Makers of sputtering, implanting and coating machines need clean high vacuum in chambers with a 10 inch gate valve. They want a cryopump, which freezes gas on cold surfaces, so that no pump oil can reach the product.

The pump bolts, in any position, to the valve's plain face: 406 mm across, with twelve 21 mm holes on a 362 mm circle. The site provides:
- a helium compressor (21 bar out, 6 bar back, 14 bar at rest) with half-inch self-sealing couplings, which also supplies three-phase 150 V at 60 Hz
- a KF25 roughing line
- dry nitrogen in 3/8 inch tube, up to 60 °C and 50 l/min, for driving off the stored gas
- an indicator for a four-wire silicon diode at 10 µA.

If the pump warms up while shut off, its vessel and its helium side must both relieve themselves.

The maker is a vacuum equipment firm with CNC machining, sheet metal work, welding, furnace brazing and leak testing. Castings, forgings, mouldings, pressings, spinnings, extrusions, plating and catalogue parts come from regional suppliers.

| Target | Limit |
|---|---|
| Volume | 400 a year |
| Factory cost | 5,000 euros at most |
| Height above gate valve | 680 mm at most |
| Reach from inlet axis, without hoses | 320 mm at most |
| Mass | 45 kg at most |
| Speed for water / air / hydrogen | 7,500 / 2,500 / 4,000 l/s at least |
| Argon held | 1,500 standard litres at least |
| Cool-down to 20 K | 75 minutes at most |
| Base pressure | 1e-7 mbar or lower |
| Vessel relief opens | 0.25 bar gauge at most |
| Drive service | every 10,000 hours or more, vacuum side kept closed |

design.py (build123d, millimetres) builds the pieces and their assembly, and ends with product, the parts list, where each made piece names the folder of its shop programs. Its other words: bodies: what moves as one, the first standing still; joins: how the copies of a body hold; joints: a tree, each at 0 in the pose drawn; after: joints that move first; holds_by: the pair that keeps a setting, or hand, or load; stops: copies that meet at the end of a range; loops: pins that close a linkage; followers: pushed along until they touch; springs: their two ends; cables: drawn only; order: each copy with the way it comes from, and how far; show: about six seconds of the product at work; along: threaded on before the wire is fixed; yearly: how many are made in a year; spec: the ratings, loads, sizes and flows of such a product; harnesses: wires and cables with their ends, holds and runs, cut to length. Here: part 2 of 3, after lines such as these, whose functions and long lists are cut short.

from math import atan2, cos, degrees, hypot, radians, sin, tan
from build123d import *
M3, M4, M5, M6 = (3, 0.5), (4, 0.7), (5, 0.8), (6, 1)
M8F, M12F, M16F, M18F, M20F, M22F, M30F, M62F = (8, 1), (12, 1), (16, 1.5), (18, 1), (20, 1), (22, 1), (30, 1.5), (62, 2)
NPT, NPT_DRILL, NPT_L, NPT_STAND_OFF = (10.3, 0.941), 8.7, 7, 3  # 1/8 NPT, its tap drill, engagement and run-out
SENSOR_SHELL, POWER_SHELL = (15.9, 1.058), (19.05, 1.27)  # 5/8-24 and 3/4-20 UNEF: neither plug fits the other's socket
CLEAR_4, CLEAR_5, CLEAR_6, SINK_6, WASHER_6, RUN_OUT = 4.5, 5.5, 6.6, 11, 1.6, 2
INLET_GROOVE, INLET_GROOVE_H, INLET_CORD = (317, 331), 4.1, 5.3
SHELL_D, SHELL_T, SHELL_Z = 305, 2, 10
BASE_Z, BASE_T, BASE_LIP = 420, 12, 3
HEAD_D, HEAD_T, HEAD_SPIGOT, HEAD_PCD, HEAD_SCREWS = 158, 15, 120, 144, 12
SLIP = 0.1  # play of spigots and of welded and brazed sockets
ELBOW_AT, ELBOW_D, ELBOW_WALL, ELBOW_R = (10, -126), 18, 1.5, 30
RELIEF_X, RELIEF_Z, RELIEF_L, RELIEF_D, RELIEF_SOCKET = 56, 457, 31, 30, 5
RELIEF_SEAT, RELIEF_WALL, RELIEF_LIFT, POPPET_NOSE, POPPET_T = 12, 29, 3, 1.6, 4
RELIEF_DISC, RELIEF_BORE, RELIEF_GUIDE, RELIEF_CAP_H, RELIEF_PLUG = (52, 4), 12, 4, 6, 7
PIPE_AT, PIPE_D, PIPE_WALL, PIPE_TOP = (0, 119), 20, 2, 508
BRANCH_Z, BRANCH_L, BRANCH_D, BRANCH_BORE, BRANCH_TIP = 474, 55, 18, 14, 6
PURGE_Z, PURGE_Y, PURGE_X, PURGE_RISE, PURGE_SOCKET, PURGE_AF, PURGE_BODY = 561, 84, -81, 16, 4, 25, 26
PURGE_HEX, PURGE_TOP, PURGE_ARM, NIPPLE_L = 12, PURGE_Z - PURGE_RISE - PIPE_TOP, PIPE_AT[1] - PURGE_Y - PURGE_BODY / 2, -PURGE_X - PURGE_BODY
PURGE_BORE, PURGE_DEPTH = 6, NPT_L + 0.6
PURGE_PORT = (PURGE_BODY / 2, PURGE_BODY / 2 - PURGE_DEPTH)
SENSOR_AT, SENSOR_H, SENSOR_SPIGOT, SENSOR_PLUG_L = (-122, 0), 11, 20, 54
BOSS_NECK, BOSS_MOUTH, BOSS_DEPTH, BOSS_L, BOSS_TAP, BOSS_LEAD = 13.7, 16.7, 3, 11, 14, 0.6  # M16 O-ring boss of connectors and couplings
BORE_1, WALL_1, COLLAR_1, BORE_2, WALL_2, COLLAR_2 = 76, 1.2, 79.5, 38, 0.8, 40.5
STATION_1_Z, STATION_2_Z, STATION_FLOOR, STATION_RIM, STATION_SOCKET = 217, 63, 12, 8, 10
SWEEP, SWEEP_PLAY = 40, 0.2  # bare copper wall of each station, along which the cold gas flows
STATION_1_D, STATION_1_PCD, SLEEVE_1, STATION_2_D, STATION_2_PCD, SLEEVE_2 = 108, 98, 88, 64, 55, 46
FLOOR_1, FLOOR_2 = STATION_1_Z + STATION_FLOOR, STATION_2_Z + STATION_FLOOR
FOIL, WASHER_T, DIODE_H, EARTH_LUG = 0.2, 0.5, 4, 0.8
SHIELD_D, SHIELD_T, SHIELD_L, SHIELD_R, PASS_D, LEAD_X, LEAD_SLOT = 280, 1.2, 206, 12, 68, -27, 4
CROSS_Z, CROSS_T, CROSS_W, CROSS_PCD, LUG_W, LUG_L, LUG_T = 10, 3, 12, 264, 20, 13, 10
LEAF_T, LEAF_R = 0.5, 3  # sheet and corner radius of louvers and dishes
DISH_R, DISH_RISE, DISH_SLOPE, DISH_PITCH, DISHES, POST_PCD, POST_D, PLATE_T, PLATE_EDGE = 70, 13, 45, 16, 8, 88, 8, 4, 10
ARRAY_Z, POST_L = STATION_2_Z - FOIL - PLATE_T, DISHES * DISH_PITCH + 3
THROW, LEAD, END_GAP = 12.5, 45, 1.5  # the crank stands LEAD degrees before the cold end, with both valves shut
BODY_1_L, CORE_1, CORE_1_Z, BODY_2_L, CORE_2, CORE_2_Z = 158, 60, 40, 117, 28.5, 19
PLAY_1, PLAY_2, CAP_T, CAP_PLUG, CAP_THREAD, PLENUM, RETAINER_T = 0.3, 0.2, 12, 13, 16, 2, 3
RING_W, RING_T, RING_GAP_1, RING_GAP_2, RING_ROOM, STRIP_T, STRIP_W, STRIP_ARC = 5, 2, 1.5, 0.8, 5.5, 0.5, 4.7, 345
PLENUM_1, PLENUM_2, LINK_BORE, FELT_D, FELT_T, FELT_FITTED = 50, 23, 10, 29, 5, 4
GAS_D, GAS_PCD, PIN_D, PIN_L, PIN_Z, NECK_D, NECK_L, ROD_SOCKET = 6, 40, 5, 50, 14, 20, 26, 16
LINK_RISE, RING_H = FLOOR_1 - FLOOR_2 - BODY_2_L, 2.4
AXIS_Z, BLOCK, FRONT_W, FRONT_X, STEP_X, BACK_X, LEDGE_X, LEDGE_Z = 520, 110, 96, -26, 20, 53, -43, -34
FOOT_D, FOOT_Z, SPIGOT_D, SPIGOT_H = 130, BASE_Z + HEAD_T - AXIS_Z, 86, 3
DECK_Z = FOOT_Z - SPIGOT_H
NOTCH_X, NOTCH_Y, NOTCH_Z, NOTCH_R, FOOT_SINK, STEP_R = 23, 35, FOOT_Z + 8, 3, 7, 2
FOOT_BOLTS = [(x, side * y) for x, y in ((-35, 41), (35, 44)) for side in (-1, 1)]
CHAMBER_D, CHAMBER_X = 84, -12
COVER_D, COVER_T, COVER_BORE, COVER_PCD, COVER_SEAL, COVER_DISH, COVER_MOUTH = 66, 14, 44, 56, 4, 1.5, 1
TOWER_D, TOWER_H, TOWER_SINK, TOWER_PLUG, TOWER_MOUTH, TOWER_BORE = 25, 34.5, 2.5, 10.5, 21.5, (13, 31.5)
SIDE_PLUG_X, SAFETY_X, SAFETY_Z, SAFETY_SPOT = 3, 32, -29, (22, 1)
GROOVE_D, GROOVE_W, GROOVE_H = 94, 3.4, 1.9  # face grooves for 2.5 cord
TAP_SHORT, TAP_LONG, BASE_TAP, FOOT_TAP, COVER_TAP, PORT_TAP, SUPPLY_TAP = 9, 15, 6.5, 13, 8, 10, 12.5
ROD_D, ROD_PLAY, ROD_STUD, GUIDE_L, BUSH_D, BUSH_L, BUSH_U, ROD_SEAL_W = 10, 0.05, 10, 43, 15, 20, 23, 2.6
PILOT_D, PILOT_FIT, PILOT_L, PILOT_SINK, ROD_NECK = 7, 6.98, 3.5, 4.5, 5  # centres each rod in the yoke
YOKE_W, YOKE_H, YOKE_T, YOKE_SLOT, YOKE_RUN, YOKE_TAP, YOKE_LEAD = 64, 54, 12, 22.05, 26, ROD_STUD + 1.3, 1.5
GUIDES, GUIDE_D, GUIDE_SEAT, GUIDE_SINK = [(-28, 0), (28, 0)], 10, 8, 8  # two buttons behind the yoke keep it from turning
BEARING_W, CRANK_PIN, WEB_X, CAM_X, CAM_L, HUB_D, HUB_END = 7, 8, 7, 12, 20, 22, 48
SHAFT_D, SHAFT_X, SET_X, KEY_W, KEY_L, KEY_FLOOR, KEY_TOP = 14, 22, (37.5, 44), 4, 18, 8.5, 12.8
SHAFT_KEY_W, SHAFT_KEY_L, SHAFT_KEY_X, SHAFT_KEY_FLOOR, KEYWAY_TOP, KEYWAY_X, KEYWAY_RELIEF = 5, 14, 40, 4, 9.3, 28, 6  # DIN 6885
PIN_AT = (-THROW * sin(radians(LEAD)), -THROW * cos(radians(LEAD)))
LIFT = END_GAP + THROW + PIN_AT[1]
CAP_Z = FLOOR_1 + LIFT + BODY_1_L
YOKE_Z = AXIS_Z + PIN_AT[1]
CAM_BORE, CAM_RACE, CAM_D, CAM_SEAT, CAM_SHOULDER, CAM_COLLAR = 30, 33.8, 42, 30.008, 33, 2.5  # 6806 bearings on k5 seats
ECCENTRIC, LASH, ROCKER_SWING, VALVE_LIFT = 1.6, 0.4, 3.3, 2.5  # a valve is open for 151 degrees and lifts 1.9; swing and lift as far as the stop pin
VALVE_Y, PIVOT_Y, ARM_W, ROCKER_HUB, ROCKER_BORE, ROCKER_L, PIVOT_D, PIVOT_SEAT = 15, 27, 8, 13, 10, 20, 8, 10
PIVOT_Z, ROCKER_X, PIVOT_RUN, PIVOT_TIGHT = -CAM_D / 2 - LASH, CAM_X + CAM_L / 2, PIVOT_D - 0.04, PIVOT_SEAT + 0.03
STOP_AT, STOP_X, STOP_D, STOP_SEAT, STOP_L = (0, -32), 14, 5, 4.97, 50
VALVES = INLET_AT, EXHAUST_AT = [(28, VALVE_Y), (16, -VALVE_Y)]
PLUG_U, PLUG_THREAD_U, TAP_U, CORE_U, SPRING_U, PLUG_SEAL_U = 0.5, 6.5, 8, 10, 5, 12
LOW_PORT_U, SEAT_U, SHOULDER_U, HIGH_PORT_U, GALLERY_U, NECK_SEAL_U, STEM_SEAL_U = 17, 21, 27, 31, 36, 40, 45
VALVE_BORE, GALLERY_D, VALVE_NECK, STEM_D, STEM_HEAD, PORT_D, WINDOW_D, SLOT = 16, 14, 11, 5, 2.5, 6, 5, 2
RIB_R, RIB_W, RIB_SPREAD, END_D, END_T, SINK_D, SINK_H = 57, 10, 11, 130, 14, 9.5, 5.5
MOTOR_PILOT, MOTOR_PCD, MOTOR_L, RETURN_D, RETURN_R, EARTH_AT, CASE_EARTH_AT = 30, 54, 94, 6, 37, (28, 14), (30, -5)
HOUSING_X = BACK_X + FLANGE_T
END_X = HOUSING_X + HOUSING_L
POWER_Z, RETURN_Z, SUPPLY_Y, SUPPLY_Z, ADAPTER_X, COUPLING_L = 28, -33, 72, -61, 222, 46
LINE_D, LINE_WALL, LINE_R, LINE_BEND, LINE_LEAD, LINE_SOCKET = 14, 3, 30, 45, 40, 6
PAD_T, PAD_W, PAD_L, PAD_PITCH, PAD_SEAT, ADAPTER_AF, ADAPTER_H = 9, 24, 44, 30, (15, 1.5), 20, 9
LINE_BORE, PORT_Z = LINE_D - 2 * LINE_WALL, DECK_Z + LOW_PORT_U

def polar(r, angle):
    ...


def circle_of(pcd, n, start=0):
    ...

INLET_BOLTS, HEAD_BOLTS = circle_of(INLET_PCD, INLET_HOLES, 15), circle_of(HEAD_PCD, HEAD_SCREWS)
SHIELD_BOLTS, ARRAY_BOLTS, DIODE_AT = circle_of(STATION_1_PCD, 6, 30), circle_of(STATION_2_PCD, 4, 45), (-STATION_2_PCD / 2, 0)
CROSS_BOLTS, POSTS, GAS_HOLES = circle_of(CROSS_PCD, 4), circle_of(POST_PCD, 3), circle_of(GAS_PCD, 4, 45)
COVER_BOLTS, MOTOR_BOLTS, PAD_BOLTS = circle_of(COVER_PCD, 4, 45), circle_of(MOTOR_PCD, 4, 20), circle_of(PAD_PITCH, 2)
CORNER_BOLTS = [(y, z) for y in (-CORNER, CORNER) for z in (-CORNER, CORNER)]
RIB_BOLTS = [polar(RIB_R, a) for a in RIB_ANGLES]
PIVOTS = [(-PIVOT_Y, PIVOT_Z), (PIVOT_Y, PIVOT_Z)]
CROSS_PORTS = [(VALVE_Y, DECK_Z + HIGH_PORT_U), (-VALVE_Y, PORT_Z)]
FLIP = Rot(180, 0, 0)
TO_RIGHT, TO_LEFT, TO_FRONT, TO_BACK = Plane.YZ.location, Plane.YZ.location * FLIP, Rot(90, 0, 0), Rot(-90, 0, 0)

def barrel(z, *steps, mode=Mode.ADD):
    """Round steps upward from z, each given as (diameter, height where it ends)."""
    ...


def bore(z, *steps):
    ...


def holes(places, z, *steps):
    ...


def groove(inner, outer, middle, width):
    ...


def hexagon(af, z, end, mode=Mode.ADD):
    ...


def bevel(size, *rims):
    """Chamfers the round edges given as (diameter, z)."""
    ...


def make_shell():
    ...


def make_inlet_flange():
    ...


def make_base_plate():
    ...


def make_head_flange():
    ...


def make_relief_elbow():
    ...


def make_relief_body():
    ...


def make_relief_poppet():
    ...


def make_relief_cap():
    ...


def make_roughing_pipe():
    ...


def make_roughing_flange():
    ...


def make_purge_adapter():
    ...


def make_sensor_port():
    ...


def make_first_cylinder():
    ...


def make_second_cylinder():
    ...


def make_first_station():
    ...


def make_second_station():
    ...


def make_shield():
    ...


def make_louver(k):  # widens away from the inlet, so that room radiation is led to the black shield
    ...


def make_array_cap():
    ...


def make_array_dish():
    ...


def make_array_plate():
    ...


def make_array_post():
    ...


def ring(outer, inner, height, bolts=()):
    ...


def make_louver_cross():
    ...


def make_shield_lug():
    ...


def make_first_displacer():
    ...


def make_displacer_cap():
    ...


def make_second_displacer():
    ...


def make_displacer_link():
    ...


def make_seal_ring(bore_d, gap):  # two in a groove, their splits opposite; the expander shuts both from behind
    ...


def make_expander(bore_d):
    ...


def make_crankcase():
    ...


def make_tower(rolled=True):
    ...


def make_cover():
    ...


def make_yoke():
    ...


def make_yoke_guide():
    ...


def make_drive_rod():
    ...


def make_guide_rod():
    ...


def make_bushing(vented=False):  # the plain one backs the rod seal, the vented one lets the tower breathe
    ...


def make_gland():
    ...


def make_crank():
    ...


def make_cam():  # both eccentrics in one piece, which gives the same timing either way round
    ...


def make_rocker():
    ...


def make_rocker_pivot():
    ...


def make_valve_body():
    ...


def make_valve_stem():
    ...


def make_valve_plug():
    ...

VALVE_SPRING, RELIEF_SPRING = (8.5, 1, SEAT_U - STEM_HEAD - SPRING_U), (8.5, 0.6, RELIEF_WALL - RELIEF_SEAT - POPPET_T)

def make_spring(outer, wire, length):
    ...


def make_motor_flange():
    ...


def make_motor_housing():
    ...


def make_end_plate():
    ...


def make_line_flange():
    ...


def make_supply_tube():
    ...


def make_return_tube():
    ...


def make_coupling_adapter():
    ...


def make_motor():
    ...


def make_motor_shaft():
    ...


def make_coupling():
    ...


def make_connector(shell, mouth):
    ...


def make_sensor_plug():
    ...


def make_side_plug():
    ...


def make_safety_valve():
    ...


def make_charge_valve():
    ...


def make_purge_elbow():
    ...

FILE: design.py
def valve_block(*ways):
    Box(PURGE_BODY, PURGE_BODY, 20)
    for way, d in zip(ways, (6, 5)):
        holes([way], -3, (d, PURGE_PORT[1]), (NPT[0], PURGE_PORT[0]))


def make_stop_valve():
    with BuildPart() as p:
        valve_block(TO_BACK, TO_LEFT)
        barrel(10, (16, 13), (8, 25.1), (10, 27))
    return p.part


def make_stop_lever():
    with BuildPart() as p:
        with BuildSketch(Plane.XY.offset(13)):
            SlotCenterPoint((-17, 0), (0, 0), 15)
        extrude(amount=12)
        fillet(p.edges().group_by(Axis.Z)[-1], 2)
        bore(13, (8.06, 25))
    return p.part


def make_purge_nipple():
    with BuildPart() as p:
        barrel(-NPT_L, (NPT[0], 0), (13, NIPPLE_L), (NPT[0], NIPPLE_L + NPT_L))
        hexagon(16, 28, 44)
        bore(-NPT_L, (6, NIPPLE_L + NPT_L))
    return p.part


def make_purge_valve():
    with BuildPart() as p:
        valve_block(TO_RIGHT, TO_LEFT)
        with Locations(TO_FRONT):  # diaphragm head with its vent and three screws
            barrel(PURGE_BODY / 2, (30, 20), (42, 38))
            bore(34, (3, 38))
            with Locations(*circle_of(33, 3, 12)):
                groove(5.5, 7, 37, 2)
                hexagon(2.5, 36, 38, Mode.SUBTRACT)
    return p.part


def make_purge_inlet():
    with BuildPart() as p:
        corner, reach = 40, 66
        with Locations(TO_LEFT):
            barrel(-NPT_L, (NPT[0], 0), (14, corner))
            hexagon(16, 22, 29)
        with Locations(Pos(-corner, 0, 0) * TO_BACK):
            barrel(-9, (17, 12), (12, 50), (9.5, reach))
            hexagon(16, 16, 30)
            bore(-4, (7, reach))
        holes([TO_LEFT], -NPT_L, (6, corner))
    return p.part


def make_porous(d, height):
    return ring(d, GAS_D, height)


def make_charcoal():
    with BuildPart() as p:
        inner, depth, rise = PASS_D / 2 + 4, 2, DISH_RISE - 3
        with BuildSketch(Plane.XZ) as s:
            Polygon((inner, 0), (DISH_R, 0), (DISH_R + rise, rise), (DISH_R + rise - 3, rise), (DISH_R - 1, depth), (inner, depth), align=None)
            fillet(s.vertices().sort_by_distance((DISH_R, 0))[0], LEAF_R)
        revolve()
        holes(POSTS, 0, (2 * POST_D, depth))
    return p.part


# Standard parts
def make_cap_screw(d, length):
    head, key = {3: (5.5, 2.5), 4: (7, 3), 5: (8.5, 4), 6: (10, 5)}[d]
    with BuildPart() as p:
        barrel(-length, (d, 0), (head, d))
        bevel(d / 10, (d, -length), (head, d))
        hexagon(key, 0.45 * d, d, Mode.SUBTRACT)
    return p.part


def make_hex_bolt(d, length):
    af, head = {5: (8, 3.5), 6: (10, 4)}[d]
    with BuildPart() as p:
        barrel(-length, (d, 0))
        hexagon(af, 0, head)
    return p.part


def make_set_screw(d, length):
    with BuildPart() as p:
        barrel(-length, (d, 0))
        bevel(0.6, (d, -length))
        hexagon(d / 2, -2.3, 0, Mode.SUBTRACT)
    return p.part


def make_pin(d, z, end):
    with BuildPart() as p:
        barrel(z, (d, end))
        bevel(0.5, (d, z), (d, end))
    return p.part


def make_e_clip():
    with BuildPart() as p:
        barrel(0, (12, 0.7))
        bore(0, (6, 0.7))
        Box(6, 5.1, 2, align=(Align.MIN, Align.CENTER, Align.CENTER), mode=Mode.SUBTRACT)
    return p.part


def make_circlip():
    with BuildPart() as p:
        barrel(0, (26.5, 1.2))
        bore(0, (HUB_D - 1, 1.2))
        Box(HUB_D, 4, 3, align=(Align.MIN, Align.CENTER, Align.CENTER), mode=Mode.SUBTRACT)
    return p.part


def make_key(width, length):
    with BuildPart() as p:
        with BuildSketch():
            SlotOverall(length, width)
        extrude(amount=width)
    return p.part


# Places
def drive(x, y=0, z=0, way=TO_RIGHT):
    return Pos(x, y, AXIS_Z + z) * way


def deck(at, u):
    return Pos(*at, AXIS_Z + DECK_Z + u)


def relief(x):
    return Pos(RELIEF_X + x, ELBOW_AT[1], RELIEF_Z) * TO_RIGHT


def level(z):
    return Pos(0, 0, z)


SHIELD_Z, LINK_Z, TOWER_Z, OUTER_X = STATION_1_Z - FOIL - SHIELD_T, FLOOR_2 + LIFT + BODY_2_L, AXIS_Z + BLOCK / 2 - TOWER_SINK, END_X + END_T
FILL_1_Z, FILL_2_Z = FLOOR_1 + LIFT + CORE_1_Z + RETAINER_T, FLOOR_2 + LIFT + CORE_2_Z + RETAINER_T
FILL_1_L, FILL_2_L = CAP_Z - CAP_PLUG - RETAINER_T - FILL_1_Z, LINK_Z - CAP_PLUG - RETAINER_T - FILL_2_Z
CAMS = [drive(INLET_AT[0], -ECCENTRIC), drive(EXHAUST_AT[0], ECCENTRIC)]
DISH_LEVELS = [ARRAY_Z + DISH_PITCH * k for k in range(1, DISHES + 1)]
PADS = [drive(BACK_X, VALVE_Y, PORT_Z), drive(OUTER_X, 0, RETURN_Z)]
LINE_ENDS = [drive(ADAPTER_X, SUPPLY_Y, SUPPLY_Z), drive(ADAPTER_X, 0, RETURN_Z)]
SENSOR, POWER = Pos(*SENSOR_AT, BASE_Z + SENSOR_H), drive(OUTER_X, 0, POWER_Z)
EARTHS = [drive(HOUSING_X + MOTOR_L, *EARTH_AT), drive(END_X, *CASE_EARTH_AT, TO_LEFT)]
COLD_JOINTS = [Pos(*at, z) * FLIP for bolts, z in ((SHIELD_BOLTS, SHIELD_Z), (ARRAY_BOLTS, ARRAY_Z - LEAF_T), (CROSS_BOLTS, CROSS_Z)) for at in bolts]

if __name__ == "__main__":
    lug, dish, post, charcoal, lug_foil = make_shield_lug(), make_array_dish(), make_array_post(), make_charcoal(), ring(11, CLEAR_4, FOIL)
    guide, rocker, pivot, set_screw = make_yoke_guide(), make_rocker(), make_rocker_pivot(), make_set_screw(4, 5)
    cam_inner, cam_outer, rocker_bush = ring(CAM_RACE, CAM_BORE, BEARING_W), ring(CAM_D, CAM_RACE + SLIP, BEARING_W), ring(ROCKER_BORE + 0.04, PIVOT_D, ROCKER_L)
    seal_ring_1, seal_ring_2, felt = make_seal_ring(BORE_1, RING_GAP_1), make_seal_ring(BORE_2, RING_GAP_2), make_porous(FELT_D, FELT_T)
    valve_body, stem, valve_plug, valve_spring = make_valve_body(), make_valve_stem(), make_valve_plug(), make_spring(*VALVE_SPRING)
    line_flange, adapter, coupling = make_line_flange(), make_coupling_adapter(), make_coupling()
    retainer_1, retainer_2 = make_porous(CORE_1 - SLIP, RETAINER_T), make_porous(CORE_2 - SLIP, RETAINER_T)
    earth_screw, cold_screw, head_screw, cover_screw = make_cap_screw(4, 8), make_cap_screw(4, 12), make_cap_screw(4, 20), make_cap_screw(4, 20)
    motor_screw, corner_screw, foot_screw = make_cap_screw(5, 20), make_cap_screw(6, 25), make_cap_screw(6, 55)
    supply_bolt, return_bolt, foot_bolt, foot_washer = make_hex_bolt(5, 20), make_hex_bolt(5, 16), make_hex_bolt(6, 16), ring(12, 6.4, WASHER_6)
    port_plug, washer, cross_pin, e_clip = make_set_screw(8, 8), ring(9, 4.3, WASHER_T), make_pin(PIN_D, 0, PIN_L), make_e_clip()
    safety_valve = make_safety_valve()

    def o_ring(inside, cord):
        return Torus((inside + cord) / 2, cord / 2)

    assembly = Compound(children=[
        level(0) * make_inlet_flange(),  # Inlet flange-1
        level(INLET_CORD / 2) * o_ring(315, INLET_CORD),  # Inlet O-ring-1
        level(SHELL_Z) * make_shell(),  # Shell-1
        level(BASE_Z) * make_base_plate(),  # Base plate-1
        level(BASE_Z - GROOVE_H / 2) * o_ring(HEAD_SPIGOT, 2.5),  # Head O-ring-1
        level(BASE_Z) * make_head_flange(),  # Head flange-1
        *[Pos(*at, BASE_Z + HEAD_T) * head_screw for at in HEAD_BOLTS],  # Head screw
        level(FLOOR_1 + SWEEP) * make_first_cylinder(),  # First cylinder-1
        level(STATION_1_Z) * make_first_station(),  # First station-1
        level(FLOOR_2 + SWEEP) * make_second_cylinder(),  # Second cylinder-1
        level(STATION_2_Z) * make_second_station(),  # Second station-1
        Pos(*ELBOW_AT, BASE_Z) * make_relief_elbow(),  # Relief elbow-1
        Pos(*ELBOW_AT, BASE_Z - 110) * ring(ELBOW_D - 2 * ELBOW_WALL, 13.5, 108),  # Standpipe filter-1
        relief(0) * make_relief_body(),  # Relief body-1
        relief(RELIEF_SEAT) * make_relief_poppet(),  # Relief poppet-1
        relief(RELIEF_SEAT + POPPET_NOSE / 2) * o_ring(13, 2),  # Poppet O-ring-1
        relief(RELIEF_SEAT + POPPET_T) * make_spring(*RELIEF_SPRING),  # Relief spring-1
        relief(RELIEF_L) * make_relief_cap(),  # Relief cap-1
        Pos(*PIPE_AT, BASE_Z) * make_roughing_pipe(),  # Roughing pipe-1
        Pos(*PIPE_AT, BRANCH_Z) * TO_BACK * make_roughing_flange(),  # Roughing flange-1
        Pos(*PIPE_AT, PIPE_TOP) * make_purge_adapter(),  # Purge adapter-1
        Pos(*PIPE_AT, PURGE_Z) * make_purge_elbow(),  # Purge elbow-1
        Pos(0, PURGE_Y, PURGE_Z) * make_stop_valve(),  # Stop valve-1
        Pos(0, PURGE_Y, PURGE_Z) * make_stop_lever(),  # Stop valve lever-1
        Pos(-PURGE_BODY / 2, PURGE_Y, PURGE_Z) * TO_LEFT * make_purge_nipple(),  # Purge nipple-1
        Pos(PURGE_X, PURGE_Y, PURGE_Z) * make_purge_valve(),  # Purge valve-1
        Pos(PURGE_X - PURGE_BODY / 2, PURGE_Y, PURGE_Z) * make_purge_inlet(),  # Purge inlet-1
        Pos(*SENSOR_AT, BASE_Z) * make_sensor_port(),  # Sensor port-1
        SENSOR * make_connector(SENSOR_SHELL, 12),  # Feedthrough-1
        SENSOR * level(3) * make_sensor_plug(),  # Sensor plug-1
        Pos(*DIODE_AT, STATION_2_Z + STATION_RIM) * ring(8, 3.2, DIODE_H),  # Diode-1
        Pos(*DIODE_AT, STATION_2_Z + STATION_RIM + DIODE_H) * ring(7, 3.2, WASHER_T),  # Diode washer-1
        Pos(*DIODE_AT, STATION_2_Z + STATION_RIM + DIODE_H + WASHER_T) * make_cap_screw(3, 10),  # Diode screw-1
        level(STATION_1_Z - FOIL) * ring(STATION_1_D, 84, FOIL, SHIELD_BOLTS),  # Shield foil-1
        level(SHIELD_Z) * FLIP * make_shield(),  # Shield-1
        *[Rot(0, 0, 90 * k) * Pos(CROSS_PCD / 2, 0, CROSS_Z + CROSS_T + FOIL) * lug for k in range(4)],  # Shield lug
        *[Pos(*at, CROSS_Z + CROSS_T) * lug_foil for at in CROSS_BOLTS],  # Lug foil
        level(CROSS_Z) * make_louver_cross(),  # Louver cross-1
        level(CROSS_Z + CROSS_T + LEAF_T) * make_louver(0),  # Louver A-1
        level(CROSS_Z + CROSS_T + LEAF_T) * make_louver(1),  # Louver B-1
        level(CROSS_Z + CROSS_T + LEAF_T) * make_louver(2),  # Louver C-1
        level(CROSS_Z + CROSS_T + LEAF_T) * make_louver(3),  # Louver D-1
        level(CROSS_Z + CROSS_T + LEAF_T) * make_louver(4),  # Louver E-1
        level(STATION_2_Z - FOIL) * ring(STATION_2_D, 34, FOIL, ARRAY_BOLTS),  # Array foil-1
        level(ARRAY_Z) * make_array_plate(),  # Array plate-1
        level(ARRAY_Z) * make_array_cap(),  # Array cap-1
        *[level(z) * dish for z in DISH_LEVELS],  # Array dish
        *[level(z) * charcoal for z in DISH_LEVELS],  # Charcoal
        *[Pos(*at, ARRAY_Z) * post for at in POSTS],  # Array post
        *[place * level(WASHER_T) * cold_screw for place in COLD_JOINTS],  # Cold screw
        *[place * washer for place in COLD_JOINTS],  # Spring washer
        level(FLOOR_1 + LIFT) * make_first_displacer(),  # First displacer-1
        *[level(z) * retainer_1 for z in (FILL_1_Z - RETAINER_T, FILL_1_Z + FILL_1_L)],  # First retainer
        level(FILL_1_Z) * make_porous(CORE_1 - SLIP, FILL_1_L),  # First regenerator-1
        level(CAP_Z) * make_displacer_cap(),  # Displacer cap-1
        *[level(CAP_Z + RING_H * k) * Rot(0, 0, 180 * k) * seal_ring_1 for k in range(2)],  # First seal ring
        level(CAP_Z) * Rot(0, 0, 90) * make_expander(BORE_1),  # First expander-1
        level(FLOOR_2 + LIFT) * make_second_displacer(),  # Second displacer-1
        *[level(z) * retainer_2 for z in (FILL_2_Z - RETAINER_T, FILL_2_Z + FILL_2_L)],  # Second retainer
        *[level(z) * felt for z in (FILL_2_Z, FILL_2_Z + FILL_2_L - FELT_T)],  # Second felt pad
        level(FILL_2_Z + FELT_FITTED) * make_porous(CORE_2 - SLIP, FILL_2_L - 2 * FELT_FITTED),  # Second regenerator-1
        level(LINK_Z) * make_displacer_link(),  # Displacer link-1
        *[level(LINK_Z + RING_H * k) * Rot(0, 0, 180 * k) * seal_ring_2 for k in range(2)],  # Second seal ring
        level(LINK_Z) * Rot(0, 0, 90) * make_expander(BORE_2),  # Second expander-1
        *[Pos((NECK_D - PIN_L) / 2, 0, z) * TO_RIGHT * cross_pin for z in (FLOOR_1 + LIFT + PIN_Z, CAP_Z + RING_W + CAP_T / 2)],  # Cross pin
        level(AXIS_Z) * make_crankcase(),  # Crankcase-1
        level(AXIS_Z + FOOT_Z + GROOVE_H / 2) * o_ring(SPIGOT_D, 2.5),  # Foot O-ring-1
        *[Pos(*at, AXIS_Z + LEDGE_Z - FOOT_SINK) * foot_screw for at in FOOT_BOLTS[:2]],  # Foot screw
        *[Pos(*at, AXIS_Z + NOTCH_Z) * foot_washer for at in FOOT_BOLTS[2:]],  # Foot washer
        *[Pos(*at, AXIS_Z + NOTCH_Z + WASHER_6) * foot_bolt for at in FOOT_BOLTS[2:]],  # Foot bolt
        level(TOWER_Z) * make_tower(),  # Tower-1
        level(TOWER_Z - BOSS_DEPTH / 2) * o_ring(18.5, 2),  # Tower O-ring-1
        level(TOWER_Z - TOWER_PLUG) * make_bushing(vented=True),  # Vented bushing-1
        deck((0, 0), BUSH_U) * make_bushing(),  # Bushing-1
        deck((0, 0), BUSH_U - ROD_SEAL_W / 2) * o_ring(11.5, 2),  # Rod O-ring-1
        deck((0, 0), BUSH_U - ROD_SEAL_W + SLIP) * ring(11.8, ROD_D - ROD_PLAY, ROD_SEAL_W - SLIP),  # Rod seal-1
        deck((0, 0), 0) * make_gland(),  # Gland-1
        *[drive(CHAMBER_X, *at) * guide for at in GUIDES],  # Yoke guide
        level(YOKE_Z) * TO_RIGHT * make_yoke(),  # Yoke-1
        level(YOKE_Z - YOKE_H / 2) * FLIP * make_drive_rod(),  # Drive rod-1
        level(YOKE_Z + YOKE_H / 2) * make_guide_rod(),  # Guide rod-1
        drive(0) * make_crank(),  # Crank-1
        drive(-BEARING_W / 2, *PIN_AT) * ring(12.5, CRANK_PIN, BEARING_W),  # Bearing inner ring-1
        drive(-BEARING_W / 2, *PIN_AT) * ring(22, 12.6, BEARING_W),  # Bearing outer ring-1
        drive(-BEARING_W / 2 - 0.72, *PIN_AT) * e_clip,  # E-clip-1
        *[drive(ROCKER_X - ROCKER_L / 2 - SLIP - 0.72, *at) * e_clip for at in PIVOTS],  # E-clip
        Pos(ROCKER_X, 0, AXIS_Z + KEY_FLOOR) * make_key(KEY_W, KEY_L),  # Key-1
        drive(SHAFT_KEY_X, SHAFT_KEY_FLOOR, 0, TO_BACK) * make_key(SHAFT_KEY_W, SHAFT_KEY_L),  # Shaft key-1
        drive(ROCKER_X) * make_cam(),  # Cam-1
        *[place * level(-BEARING_W / 2) * cam_inner for place in CAMS],  # Cam bearing inner ring
        *[place * level(-BEARING_W / 2) * cam_outer for place in CAMS],  # Cam bearing outer ring
        drive(CAM_X + CAM_L + 0.05) * make_circlip(),  # Circlip-1
        *[drive(x, -HUB_D / 2, 0, TO_FRONT) * set_screw for x in SET_X],  # Set screw
        drive(ROCKER_X, *PIVOTS[0]) * Rot(0, 180, 0) * rocker,  # Rocker-1
        drive(ROCKER_X, *PIVOTS[1]) * rocker,  # Rocker-2
        *[drive(ROCKER_X - ROCKER_L / 2, *at) * rocker_bush for at in PIVOTS],  # Rocker bush
        *[drive(ROCKER_X, *at) * pivot for at in PIVOTS],  # Rocker pivot
        drive(STOP_X, *STOP_AT) * make_pin(STOP_D, 0, STOP_L),  # Stop pin-1
        *[deck(at, 0) * valve_body for at in VALVES],  # Valve body
        *[deck(at, SEAT_U) * stem for at in VALVES],  # Valve stem
        *[deck(at, SPRING_U) * valve_spring for at in VALVES],  # Valve spring
        *[deck(at, 0) * valve_plug for at in VALVES],  # Valve plug
        *[deck(at, u) * o_ring(13.5, 1.5) for u in ((SEAT_U + SHOULDER_U) / 2, PLUG_SEAL_U) for at in VALVES],  # Valve O-ring
        deck(INLET_AT, NECK_SEAL_U) * o_ring(8.5, 1.5),  # Neck O-ring-1
        deck(INLET_AT, STEM_SEAL_U) * o_ring(2.5, 1),  # Stem O-ring-1
        deck(INLET_AT, STEM_SEAL_U - 0.7) * ring(STEM_D, 4.2, 1.4),  # Stem seal-1
        *[drive(BACK_X - 0.5, *at) * port_plug for at in CROSS_PORTS],  # Port plug
        drive(FRONT_X, way=TO_LEFT) * make_cover(),  # Cover-1
        drive(FRONT_X + COVER_SEAL) * o_ring(40.5, 2),  # Cover O-ring-1
        *[drive(FRONT_X - COVER_T, *at, TO_LEFT) * cover_screw for at in COVER_BOLTS],  # Cover screw
        drive(SIDE_PLUG_X, -FRONT_W / 2, 0, TO_FRONT) * make_side_plug(),  # Side plug-1
        *[drive(SAFETY_X, SAFETY_SPOT[1] - BLOCK / 2, z, TO_FRONT) * safety_valve for z in (SAFETY_Z, -SAFETY_Z)],  # Safety valve
        drive(SAFETY_X, BLOCK / 2 - SAFETY_SPOT[1], SAFETY_Z, TO_BACK) * make_charge_valve(),  # Charge valve-1
        drive(BACK_X) * make_motor_flange(),  # Motor flange-1
        *[drive(HOUSING_X, *at) * corner_screw for at in CORNER_BOLTS],  # Corner screw
        drive(HOUSING_X) * make_motor(),  # Motor-1
        drive(0) * make_motor_shaft(),  # Motor shaft-1
        *[place * level(EARTH_LUG) * washer for place in EARTHS],  # Earth lock washer
        *[place * level(EARTH_LUG + WASHER_T) * earth_screw for place in EARTHS],  # Earth screw
        drive(HOUSING_X) * make_motor_housing(),  # Motor housing-1
        drive(END_X) * make_end_plate(),  # End plate-1
        *[drive(x - GROOVE_H / 2) * o_ring(GROOVE_D, 2.5) for x in (BACK_X, HOUSING_X, END_X + GROOVE_H)],  # Housing O-ring
        *[drive(BACK_X - SPIGOT_H + SINK_H, *at, TO_LEFT) * motor_screw for at in MOTOR_BOLTS],  # Motor screw
        *[drive(BACK_X + SINK_H, *at, TO_LEFT) * motor_screw for at in RIB_BOLTS],  # Motor screw
        *[drive(OUTER_X - SINK_H, *at) * motor_screw for at in RIB_BOLTS],  # Motor screw
        POWER * make_connector(POWER_SHELL, 15),  # Power connector-1
        *[place * line_flange for place in PADS],  # Line flange
        *[place * level(0.75) * o_ring(11, 2) for place in PADS],  # Line O-ring
        *[PADS[0] * Pos(*at, PAD_T) * supply_bolt for at in PAD_BOLTS],  # Supply bolt
        *[PADS[1] * Pos(*at, PAD_T) * return_bolt for at in PAD_BOLTS],  # Return bolt
        PADS[0] * level(PAD_T - LINE_SOCKET) * Rot(0, 0, degrees(atan2(SUPPLY_Z - PORT_Z, SUPPLY_Y - VALVE_Y))) * make_supply_tube(),  # Supply tube-1
        PADS[1] * level(PAD_T - LINE_SOCKET) * make_return_tube(),  # Return tube-1
        *[place * Rot(0, 0, 30) * adapter for place in LINE_ENDS],  # Coupling adapter
        *[place * level(ADAPTER_H) * coupling for place in LINE_ENDS],  # Helium coupling
        *[place * level(ADAPTER_H + BOSS_DEPTH / 2) * o_ring(13.5, 2) for place in LINE_ENDS],  # Boss O-ring
        *[place * level(-BOSS_DEPTH / 2) * o_ring(13.5, 2) for place in (SENSOR, POWER)],  # Boss O-ring
    ])


def made(name, material, finish, *threads, **more):
    entry = {"folder": name.lower().replace(" ", "_"), "material": material, "finish": finish, **more}
    return name, entry | ({"threads": list(threads)} if threads else {})


def bought(name, what, material, finish, grams, *threads, **more):
    entry = {"bought": what, "material": material, "finish": finish, "grams": grams, **more}
    return name, entry | ({"threads": list(threads)} if threads else {})


def male(size, z, end, place=Pos()):
    return {"male": True, "d": size[0], "pitch": size[1], "from": (place * level(z)).position, "to": (place * level(end)).position}


def female(size, z, end, place=Pos()):
    return male(size, z, end, place) | {"male": False}


def copies(name, first, last):
    return [f"{name}-{k}" for k in range(first, last + 1)]


def put(what, way=None, travel=0):
    return {"put": what if isinstance(what, list) else [what]} | ({"from": way, "travel": travel} if way else {})


def group(name, *steps):
    return {"group": name, "steps": list(steps)}


ABOVE, BELOW, RIGHT, LEFT, FRONT, BACK = [0, 0, 1], [0, 0, -1], [1, 0, 0], [-1, 0, 0], [0, -1, 0], [0, 1, 0]
STAINLESS, COPPER, ALUMINIUM, STEEL, PHENOLIC = "stainless steel 304", "copper OFHC", "aluminium 6061-T6", "alloy steel 42CrMo4", "phenolic laminate"
BRIGHT, GREY, OLIVE, BROWN, TAN = "stainless steel", "#5c5d66 paint", "#84866a paint", "#9a6a34 plastic", "#b9a888 plastic"
SEAT_Z, WARM_SPACE, CRANK_SPACE = AXIS_Z + DECK_Z + SEAT_U, [-25, 0, BASE_Z], [SET_X[1], 0, AXIS_Z + PIVOT_Z]
LEADS = [("I+", "yellow"), ("V+", "green"), ("V-", "white"), ("I-", "black")]
TAPE_R, DIODE_Z, PLUG_TOP = BORE_1 / 2 + WALL_1 + 0.9, STATION_2_Z + STATION_RIM + DIODE_H / 2, BASE_Z + SENSOR_H + 3 + SENSOR_PLUG_L
SIDES = [("inlet", 1, INLET_AT, PIVOTS[0], -1), ("exhaust", 2, EXHAUST_AT, PIVOTS[1], 1)]

product = {
    "name": "High vacuum cryopump, 10 inch",
    "yearly": 400,
    "pieces": dict([
        *[made(name, STAINLESS, "polished stainless steel") for name in ("Shell", "Base plate", "Relief elbow")],
        *[made(name, STAINLESS, BRIGHT) for name in ("Inlet flange", "Head flange", "First cylinder", "Second cylinder", "Relief poppet",
                                                     "Roughing pipe", "Roughing flange", "Line flange", "Supply tube", "Return tube")],
        made("Relief spring", "stainless spring steel 301", BRIGHT),
        made("Relief body", STAINLESS, BRIGHT, female(M22F, RELIEF_L, RELIEF_L - TAP_SHORT)),
        made("Relief cap", STAINLESS, BRIGHT, male(M22F, -RELIEF_PLUG, -RUN_OUT)),
        made("Purge adapter", STAINLESS, BRIGHT, male(NPT, PURGE_TOP, PURGE_TOP + NPT_L)),
        made("Sensor port", STAINLESS, BRIGHT),
        made("Coupling adapter", STAINLESS, BRIGHT),
        *[made(name, COPPER, "copper") for name in ("First station", "Second station")],
        made("Shield", COPPER, "nickel", inside="blackened steel"),  # black nickel inside
        *[made(name, COPPER, "nickel") for name in ("Shield lug", "Louver cross", "Array cap", "Array dish", "Array plate", "Array post")],
        *[made(f"Louver {letter}", COPPER, "nickel") for letter in "ABCDE"],
        made("First displacer", PHENOLIC, BROWN, female(M62F, BODY_1_L, BODY_1_L - CAP_THREAD)),
        made("Displacer cap", PHENOLIC, BROWN, male(M62F, -CAP_PLUG, -4)),
        made("Second displacer", PHENOLIC, BROWN, female(M30F, BODY_2_L, BODY_2_L - CAP_THREAD)),
        made("Displacer link", PHENOLIC, BROWN, male(M30F, -CAP_PLUG, -3)),
        *[made(f"{stage} seal ring", "PTFE", "#4a3c34 plastic") for stage in ("First", "Second")],  # filled PTFE
        *[made(f"{stage} expander", "stainless spring steel 301", BRIGHT, flexible=True) for stage in ("First", "Second")],
        made("Crankcase", ALUMINIUM, GREY, female(M20F, BLOCK / 2 - TOWER_SINK - BOSS_DEPTH, CHAMBER_D / 2 - 1),
             *[female(M18F, DECK_Z, DECK_Z + TAP_U, Pos(*at)) for at in [(0, 0), *VALVES]]),
        made("Tower", ALUMINIUM, GREY, male(M20F, -TOWER_PLUG, -BOSS_DEPTH), set=True),
        made("Cover", ALUMINIUM, "aluminium"),
        made("Yoke", STEEL, "steel", *[female(M5, YOKE_H / 2 - PILOT_SINK, YOKE_H / 2 - YOKE_TAP, way) for way in (TO_FRONT, TO_BACK)]),
        *[made(name, STEEL, "steel", male(M5, -ROD_STUD, -ROD_NECK)) for name in ("Drive rod", "Guide rod")],
        *[made(name, STEEL, "steel") for name in ("Crank", "Cam", "Rocker", "Rocker pivot", "Valve stem")],  # unplated and greased, in dry helium
        *[made(name, "PEEK", TAN) for name in ("Bushing", "Vented bushing", "Yoke guide", "Valve body")],
        *[made(name, STAINLESS, BRIGHT, male(M18F, PLUG_U, PLUG_THREAD_U)) for name in ("Gland", "Valve plug")],
        made("Valve spring", "spring steel", "steel"),
        *[made(name, ALUMINIUM, OLIVE) for name in ("Motor flange", "End plate")],
        made("Motor housing", "aluminium 6063-T6", OLIVE),
        bought("Motor", "synchronous motor 72 rpm 150 V 100 W 5 N m", "steel", "black paint", 2900, *[female(M5, 0, 12, Pos(*at)) for at in MOTOR_BOLTS],
               female(M4, MOTOR_L, MOTOR_L - 10, Pos(*EARTH_AT))),
        bought("Motor shaft", "synchronous motor 72 rpm 150 V 100 W 5 N m", "steel", "steel", 90),
        bought("Helium coupling", "self-sealing helium coupling 1/2 inch, male half", STAINLESS, BRIGHT, 110, female(M16F, BOSS_DEPTH, BOSS_TAP)),
        bought("Power connector", "glass-sealed power inlet socket, shell 12, 4 pins 250 V 5 A", STAINLESS, BRIGHT, 30, male(M16F, -BOSS_DEPTH, -BOSS_L)),
        bought("Feedthrough", "glass-sealed vacuum feedthrough, shell 10, 4 pins", STAINLESS, BRIGHT, 25, male(M16F, -BOSS_DEPTH, -BOSS_L), male(SENSOR_SHELL, 3, 12)),
        bought("Sensor plug", "circular plug, 4 pins, with cable clamp", "aluminium", "#26242a paint", 30, female(SENSOR_SHELL, 0, 11)),
        bought("Diode", "silicon diode temperature sensor on a bobbin, 10 uA", "copper", "gold", 1),
        bought("Side plug", "hexagon plug M12x1 with bonded seal", "steel", "#a5a288 paint", 18, male(M12F, 0, -5.5)),
        bought("Port plug", "taper sealing plug DIN 906 M8x1", "steel", "steel", 2, male(M8F, 0, -8)),
        bought("Safety valve", "helium safety valve 1/8 NPT 24 bar", STAINLESS, BRIGHT, 35, male(NPT, 0, -NPT_L)),
        bought("Charge valve", "helium charging valve 1/8 NPT with cap", STAINLESS, BRIGHT, 18, male(NPT, 0, -NPT_L)),
        bought("Purge elbow", "street elbow 1/8 NPT", STAINLESS, BRIGHT, 50, female(NPT, -PURGE_RISE, PURGE_DEPTH - PURGE_RISE), male(NPT, PURGE_ARM, PURGE_ARM + NPT_L, TO_FRONT)),
        bought("Stop valve", "angle ball valve 1/8 NPT", STAINLESS, BRIGHT, 90, female(NPT, *PURGE_PORT, TO_BACK), female(NPT, *PURGE_PORT, TO_LEFT)),
        bought("Stop valve lever", "angle ball valve 1/8 NPT", "PA6", "black plastic", 8),
        bought("Purge nipple", "long hexagon nipple 1/8 NPT", STAINLESS, BRIGHT, 60, male(NPT, 0, -NPT_L), male(NPT, NIPPLE_L, NIPPLE_L + NPT_L)),
        bought("Purge valve", "diaphragm purge regulator valve 1/8 NPT", "aluminium", "aluminium", 130, female(NPT, *PURGE_PORT, TO_RIGHT), female(NPT, *PURGE_PORT, TO_LEFT)),
        bought("Purge inlet", "elbow 1/8 NPT to 3/8 tube stub", STAINLESS, BRIGHT, 90, male(NPT, 0, -NPT_L, TO_LEFT)),
        bought("Standpipe filter", "stainless mesh filter tube 15 x 108", STAINLESS, BRIGHT, 12),
        bought("First regenerator", "phosphor bronze screen discs, 200 mesh", "phosphor bronze", "bronze", 850),
        bought("Second regenerator", "lead shot 0.25 mm", "lead", "#6d7078 plastic", 326),  # shaken down to 63.5 % before closing; bare lead
        bought("Second felt pad", "wool felt filter disc 29 x 5", "felt", "white felt", 1),  # keeps the shot in and under pressure
        bought("First retainer", "sintered bronze filter disc 60 x 3", "sintered bronze", "bronze", 45),
        bought("Second retainer", "sintered bronze filter disc 28.5 x 3", "sintered bronze", "bronze", 10),
        bought("Charcoal", "activated charcoal granules, 2 mm", "charcoal", "black rubber", 15),
        *[bought(f"{name} foil", f"indium foil preform {d} x 0.2", "indium", "aluminium", grams) for name, d, grams in (("Shield", 108, 5), ("Array", STATION_2_D, 3), ("Lug", 11, 0.1))],
        bought("Cross pin", "grooved pin ISO 8745 5x50", STAINLESS, BRIGHT, 8),
        bought("Rod seal", "filled PTFE cap seal for a 10 mm rod", "PTFE", "#4a3c34 plastic", 0.2, flexible=True),
        bought("Stem seal", "filled PTFE cap seal for a 5 mm bore", "PTFE", "#4a3c34 plastic", 0.02, flexible=True),
        bought("Rocker bush", "wrapped bronze bush 8x10x20, PTFE lined", "phosphor bronze", "bronze", 5),
        *[bought(f"Cam bearing {side} ring", "ball bearing 6806, 30x42x7", "bearing steel 100Cr6", "steel", grams) for side, grams in (("inner", 9), ("outer", 16))],
        bought("Shaft key", "parallel key DIN 6885 A 5x5x14", "steel C45", "steel", 3),
        bought("Key", "parallel key DIN 6885 A 4x4x18", "steel C45", "steel", 2),
        bought("Circlip", "circlip DIN 471 22x1.2", "spring steel", "blackened steel", 2, flexible=True),

        *[(f"{name} O-ring", {"bought": f"ORING {size}", "material": "rubber FKM"}) for name, size in (
            ("Poppet", "13x2"), ("Foot", "86x2.5"), ("Tower", "18.5x2"), ("Rod", "11.5x2"), ("Valve", "13.5x1.5"), ("Neck", "8.5x1.5"),
            ("Stem", "2.5x1"), ("Cover", "40.5x2"), ("Housing", "94x2.5"), ("Line", "11x2"), ("Boss", "13.5x2"), ("Head", "120x2.5"), ("Inlet", "315x5.3"))],
        *[(name, {"bought": size, "material": STAINLESS, "finish": BRIGHT}) for name, size in (  # the cold screws get 1 N m, as brazing leaves the copper soft
            ("Head screw", "ISO4762 M4x20"), ("Diode screw", "ISO4762 M3x10"), ("Cold screw", "ISO4762 M4x12"),
            ("Cover screw", "ISO4762 M4x20"), ("Motor screw", "ISO4762 M5x20"), ("Foot washer", "ISO7089 M6"),
            ("Spring washer", "DIN137 M4"), ("Diode washer", "DIN137 M3"), ("Earth screw", "ISO4762 M4x8"), ("Earth lock washer", "DIN137 M4"))],
        *[(name, {"bought": size, "material": "stainless steel 316", "finish": BRIGHT}) for name, size in (  # A4-80, tightened to 7 kN (M6) and 5 kN (M5) against the helium
            ("Corner screw", "ISO4762 M6x25"), ("Foot screw", "ISO4762 M6x55"), ("Foot bolt", "ISO4017 M6x16"),
            ("Supply bolt", "ISO4017 M5x20"), ("Return bolt", "ISO4017 M5x16"))],
        *[(name, {"bought": size}) for name, size in (
            ("Set screw", "ISO4026 M4x5"), ("E-clip", "DIN6799 6"), ("Stop pin", "ISO2338 5x50"), ("Bearing inner ring", "BEARING 608"), ("Bearing outer ring", "BEARING 608"))],
    ]),
    "bodies": {
        "frame": ["Inlet flange-1"],
        "crank": ["Crank-1", "Motor shaft-1", "Set screw-1", "Set screw-2", "Shaft key-1", "Key-1", "Cam-1", "Circlip-1", "Bearing inner ring-1", "E-clip-1",
                  *copies("Cam bearing inner ring", 1, 2)],
        "roller": ["Bearing outer ring-1"], "inlet roller": ["Cam bearing outer ring-1"], "exhaust roller": ["Cam bearing outer ring-2"],
        "displacers": ["Yoke-1", "Drive rod-1", "Guide rod-1", "Displacer cap-1", "Displacer link-1", "Cross pin-1", "Cross pin-2", *copies("Second felt pad", 1, 2),
                       *[f"{stage} {copy}" for stage in ("First", "Second")
                         for copy in ("displacer-1", "regenerator-1", "retainer-1", "retainer-2", "seal ring-1", "seal ring-2", "expander-1")]],
        "inlet rocker": ["Rocker-1", "Rocker bush-1"], "exhaust rocker": ["Rocker-2", "Rocker bush-2"],
        "inlet stem": ["Valve stem-1", "Stem O-ring-1", "Stem seal-1"], "exhaust stem": ["Valve stem-2"],
        "poppet": ["Relief poppet-1", "Poppet O-ring-1"],
        "lever": ["Stop valve lever-1"],
    },
    "joins": [
        *[[f"{a}-1", f"{b}-1", "braze"] for a, b in (  # vacuum furnace
            ("First cylinder", "Head flange"), ("First station", "First cylinder"), ("Second cylinder", "First station"), ("Second station", "Second cylinder"))],
        *[[tube, f"{end}-{k}", "braze"] for k, tube in ((1, "Supply tube-1"), (2, "Return tube-1")) for end in ("Line flange", "Coupling adapter")],
        *[[f"{name}-1", "Base plate-1", "weld"] for name in ("Relief elbow", "Roughing pipe", "Sensor port", "Shell")],  # TIG
        *[[f"{a}-1", f"{b}-1", "weld"] for a, b in (
            ("Inlet flange", "Shell"), ("Relief body", "Relief elbow"), ("Roughing flange", "Roughing pipe"), ("Purge adapter", "Roughing pipe"))],
        *[[copy, "Shield-1", "solder"] for copy in copies("Shield lug", 1, 4)],
        *[[f"Louver {letter}-1", "Louver cross-1", "solder"] for letter in "ABCDE"],
        *[[copy, "Array plate-1", "braze"] for copy in copies("Array post", 1, 3)],
        *[[sheet, copy, "solder"] for sheet in copies("Array dish", 1, DISHES) for copy in copies("Array post", 1, 3)],  # indium-tin, spaced in a jig
        ["Array cap-1", "Array plate-1", "solder"],
        *[[f"Charcoal-{k}", f"Array dish-{k}", "glue"] for k in range(1, DISHES + 1)],  # low-outgassing epoxy
        ["Displacer cap-1", "First displacer-1", "glue"], ["Displacer link-1", "Second displacer-1", "glue"],  # epoxy in the threads
        *[[copy, host, "glue"] for host, screwed in (  # screwed in with thread locker
            ("Yoke-1", ["Drive rod-1", "Guide rod-1"]), ("Crank-1", copies("Set screw", 1, 2)), ("Motor-1", copies("Motor screw", 1, 4)),
            ("Crankcase-1", ["Tower-1", "Gland-1", *copies("Valve plug", 1, 2)])) for copy in screwed],
        *[[copy, host, "glue"] for host, screwed in (  # taper threads, made up with a curing thread sealant
            ("Crankcase-1", [*copies("Port plug", 1, 2), *copies("Safety valve", 1, 2), "Charge valve-1"]), ("Purge elbow-1", ["Purge adapter-1", "Stop valve-1"])) for copy in screwed],
        *[[f"{name}-{k}", host, "press"] for k in (1, 2) for name, host in (
            ("Yoke guide", "Crankcase-1"), ("Cam bearing inner ring", "Cam-1"), ("Rocker bush", f"Rocker-{k}"), ("Rocker pivot", "Motor flange-1"))],
        ["Bushing-1", "Crankcase-1", "press"], ["Vented bushing-1", "Tower-1", "press"], ["Tower-1", "Vented bushing-1", "stake"],
        ["Stop pin-1", "Motor flange-1", "press"], ["Cross pin-1", "First displacer-1", "press"], ["Cross pin-2", "Displacer cap-1", "press"],
        ["Bearing inner ring-1", "Crank-1", "press"], ["Standpipe filter-1", "Relief elbow-1", "weld"],
    ],
    "joints": [
        {"name": "crank", "type": "hinge", "on": "frame", "moves": "crank", "at": [HOUSING_X, 0, AXIS_Z], "axis": RIGHT},
        {"name": "roller", "type": "hinge", "on": "crank", "moves": "roller", "at": [0, PIN_AT[0], YOKE_Z], "axis": RIGHT},
        {"name": "stroke", "type": "slide", "on": "frame", "moves": "displacers", "at": [0, 0, YOKE_Z], "axis": ABOVE,
         "range": [-THROW - PIN_AT[1], THROW - PIN_AT[1]]},
        *[{"name": f"{side} roller", "type": "hinge", "on": "crank", "moves": f"{side} roller", "at": CAMS[k - 1].position, "axis": RIGHT} for side, k, *_ in SIDES],
        *[{"name": f"{side} rocker", "type": "hinge", "on": "frame", "moves": f"{side} rocker", "at": drive(ROCKER_X, *pivot_at).position,
           "axis": [hand, 0, 0], "range": [0, ROCKER_SWING]} for side, k, at, pivot_at, hand in SIDES],
        *[{"name": f"{side} valve", "type": "slide", "on": "frame", "moves": f"{side} stem", "at": [*at, SEAT_Z], "axis": BELOW, "range": [0, VALVE_LIFT]}
          for side, k, at, *_ in SIDES],
        {"name": "relief", "type": "slide", "on": "frame", "moves": "poppet", "at": relief(RELIEF_WALL).position, "axis": RIGHT,
         "range": [0, RELIEF_LIFT], "holds_by": "load"},
        {"name": "purge", "type": "hinge", "on": "frame", "moves": "lever", "at": [0, PURGE_Y, PURGE_Z + 17], "axis": BELOW, "range": [0, 90],
         "holds_by": ["Stop valve-1", "Stop valve lever-1"]},
    ],
    "loops": [{"type": "slot", "between": ["displacers", "roller"], "at": [0, PIN_AT[0], YOKE_Z], "axis": RIGHT, "along": BACK}],
    "followers": [  # at a shut valve the rocker lies on its stem, and the cam's bearing runs clear of it
        *[{"joint": f"{side} rocker", "between": [f"Rocker-{k}", f"Cam bearing outer ring-{k}"], "toward": -1} for side, k, *_ in SIDES],
        *[{"joint": f"{side} valve", "between": [f"Valve stem-{k}", f"Rocker-{k}"], "toward": -1} for side, k, *_ in SIDES],
    ],
    "stops": [
        *[{"joint": f"{side} rocker", "at": ROCKER_SWING, "between": [f"Rocker-{k}", "Stop pin-1"]} for side, k, *_ in SIDES],
        *[{"joint": f"{side} valve", "at": 0, "between": [f"Valve stem-{k}", f"Valve body-{k}"]} for side, k, *_ in SIDES],
        {"joint": "relief", "at": 0, "between": ["Relief poppet-1", "Relief body-1"]},  # in use the O-ring holds the poppet 0.3 short of this stop
        {"joint": "relief", "at": RELIEF_LIFT, "between": ["Relief poppet-1", "Relief cap-1"]},
    ],
    "springs": [
        *[{"copy": f"Valve spring-{k}", "from": ["frame", deck(at, SPRING_U).position], "to": [f"{side} stem", [*at, SEAT_Z - STEM_HEAD]]} for side, k, at, *_ in SIDES],
        {"copy": "Relief spring-1", "from": ["poppet", relief(RELIEF_SEAT + POPPET_T).position], "to": ["frame", relief(RELIEF_WALL).position]},
    ],
    "harnesses": [
        {"name": "Motor leads", "after": "@motor",  # fed, switched and fused by the helium compressor; the case's joint faces are unpainted
         "ends": {"motor": {"on": "Motor-1", "by": "lead", "at": [HOUSING_X + MOTOR_L, 25, AXIS_Z - 15], "out": RIGHT, "row": BACK, "pitch": 2},
                  "power": {"on": "Power connector-1", "by": "solder", "at": [OUTER_X - BOSS_L, 0, AXIS_Z + POWER_Z], "out": LEFT, "row": ABOVE, "pitch": 2.5},
                  "earth": {"on": "Earth screw-1", "by": "ring M4", "at": EARTHS[0].position, "out": FRONT, "row": RIGHT},
                  "case": {"on": "Earth screw-2", "by": "ring M4", "at": EARTHS[1].position, "out": ABOVE, "row": LEFT}},
         "runs": [["motor", 120, [END_X - 17, 5, AXIS_Z - 22], [END_X - 14, -22, AXIS_Z - 5], [END_X - 11, -18, AXIS_Z + 22], "power"],
                  ["earth", 90, [END_X - 22, -10, AXIS_Z + 8], [END_X - 19, -22, AXIS_Z + 24], "power"],
                  ["case", 60, [END_X - 14, 20, AXIS_Z + POWER_Z], "power"]],
         "wires": [[net, f"motor.{k}", f"power.{k}", f"AWG22 PTFE {colour}", 0.6]
                   for k, (net, colour) in enumerate((("U", "red"), ("V", "white"), ("W", "black")), 1)]
         + [["PE", f"{end}.1", "power.4", "AWG20 PTFE green-yellow"] for end in ("earth", "case")]},
        {"name": "Diode leads", "after": "Diode screw-1",  # taped round the cylinder and laid in the first station's slot; the shield goes on over them
         "ends": {"pins": {"on": "Feedthrough-1", "by": "lead", "at": [*SENSOR_AT, BASE_Z + SENSOR_H - BOSS_L], "out": BELOW, "row": BACK, "pitch": 2},
                  "diode": {"on": "Diode-1", "by": "solder", "at": [DIODE_AT[0], -4, DIODE_Z], "out": FRONT, "row": RIGHT, "pitch": 0.8}},
         "holds": {"base": {"by": "tape", "on": "Base plate-1", "at": [-85, -20, BASE_Z - BASE_T - 0.9], "along": [2, -1, 0]},
                   "warm": {"by": "tape", "on": "First cylinder-1", "at": [0, -TAPE_R, 375], "along": [2, 0, -1]},
                   "cool": {"by": "tape", "on": "First cylinder-1", "at": [0, TAPE_R, 315], "along": [-2, 0, -1]},
                   "station": {"by": "tape", "on": "First station-1", "at": [-SLEEVE_1 / 2 - 0.9, 0, 255], "along": BELOW},
                   "slot": {"by": "glue", "on": "First station-1", "at": [-40, 0, STATION_1_Z + LEAD_SLOT - 0.9], "along": RIGHT},
                   "cold": {"by": "tape", "on": "Second cylinder-1", "at": [-BORE_2 / 2 - WALL_2 - 0.9, 0, 190], "along": BELOW},
                   "coldest": {"by": "tape", "on": "Second station-1", "at": [0, -SLEEVE_2 / 2 - 0.9, 115], "along": BELOW}},
         "runs": [["pins", 68, [SENSOR_AT[0] + 1, SENSOR_AT[1] - 1, BASE_Z - BASE_T - 5], "base", 100, "warm", 150, *[[*polar(TAPE_R + 1, a), 345 - a / 3] for a in (-45, 0, 45)], "cool",
                   102, [-30, 32, 295], "station", 56, [-57, 0, STATION_1_Z + STATION_RIM], "slot", 46, [LEAD_X - 2, 0, STATION_1_Z - 2], "cold",
                   86, [-17, -17, 152], "coldest", 65, [-20, -19, 86], "diode"]],
         "wires": [[net, f"pins.{k}", f"diode.{k}", f"AWG32 PTFE {colour}", 0.00001] for k, (net, colour) in enumerate(LEADS, 1)]},
        {"name": "Sensor cable",
         "ends": {"plug": {"on": "Feedthrough-1", "drawn": "Sensor plug-1", "by": "M17 4", "at": [*SENSOR_AT, PLUG_TOP], "out": ABOVE},
                  "indicator": {"by": "open", "at": [-125, 215, 300], "out": ABOVE}},
         "holds": {"sleeve start": {"at": [-108, 14, PLUG_TOP + 26], "along": [1, 1, 0.2]}, "sleeve end": {"at": [-90, 38, PLUG_TOP + 15], "along": [1, 2, -1.5]}},
         "runs": [["plug", 36, "sleeve start"], {"via": ["sleeve start", 34, "sleeve end"], "cover": "grey shrink"},
                  ["sleeve end", 290, [-88, 100, PLUG_TOP - 35], [-106, 160, 390], "indicator"]],
         "cables": [{"kind": "4x0.14 cable", "d": 3.5, "from": "plug", "to": "indicator",
                     "cores": [[net, str(k), str(k), colour, 0.00001] for k, (net, colour) in enumerate(LEADS, 1)]}]},
    ],
    "order": [
        group("cylinder", put("Head flange-1"), *[put(f"{name}-1", BELOW, 40) for name in ("First cylinder", "First station", "Second cylinder", "Second station")]),
        *[group(name, put(f"Line flange-{k}"), put(f"{name} tube-1", RIGHT, 15), put(f"Coupling adapter-{k}", RIGHT, 15)) for k, name in ((1, "Supply"), (2, "Return"))],
        group("vent", put("Relief elbow-1"), put("Relief body-1", RIGHT, 15)),
        group("roughing", put("Roughing pipe-1"), put("Roughing flange-1", BACK, 20), put("Purge adapter-1", ABOVE, 15)),
        group("shield", put("Shield-1"), put(copies("Shield lug", 1, 4), BELOW, 50)),
        group("louvers", put("Louver cross-1"), *[put(f"Louver {letter}-1", ABOVE, 45) for letter in "EDCBA"]),
        put("Base plate-1"), put("Sensor port-1", ABOVE, 35), put("@vent", ABOVE, 35), put("@roughing", ABOVE, 35),
        put("Standpipe filter-1", BELOW, 30), put("Shell-1", BELOW, 120), put("Inlet flange-1", BELOW, 30),
        put("Head O-ring-1", ABOVE, 20), put("@cylinder", ABOVE, 480), put(copies("Head screw", 1, HEAD_SCREWS), ABOVE, 30),
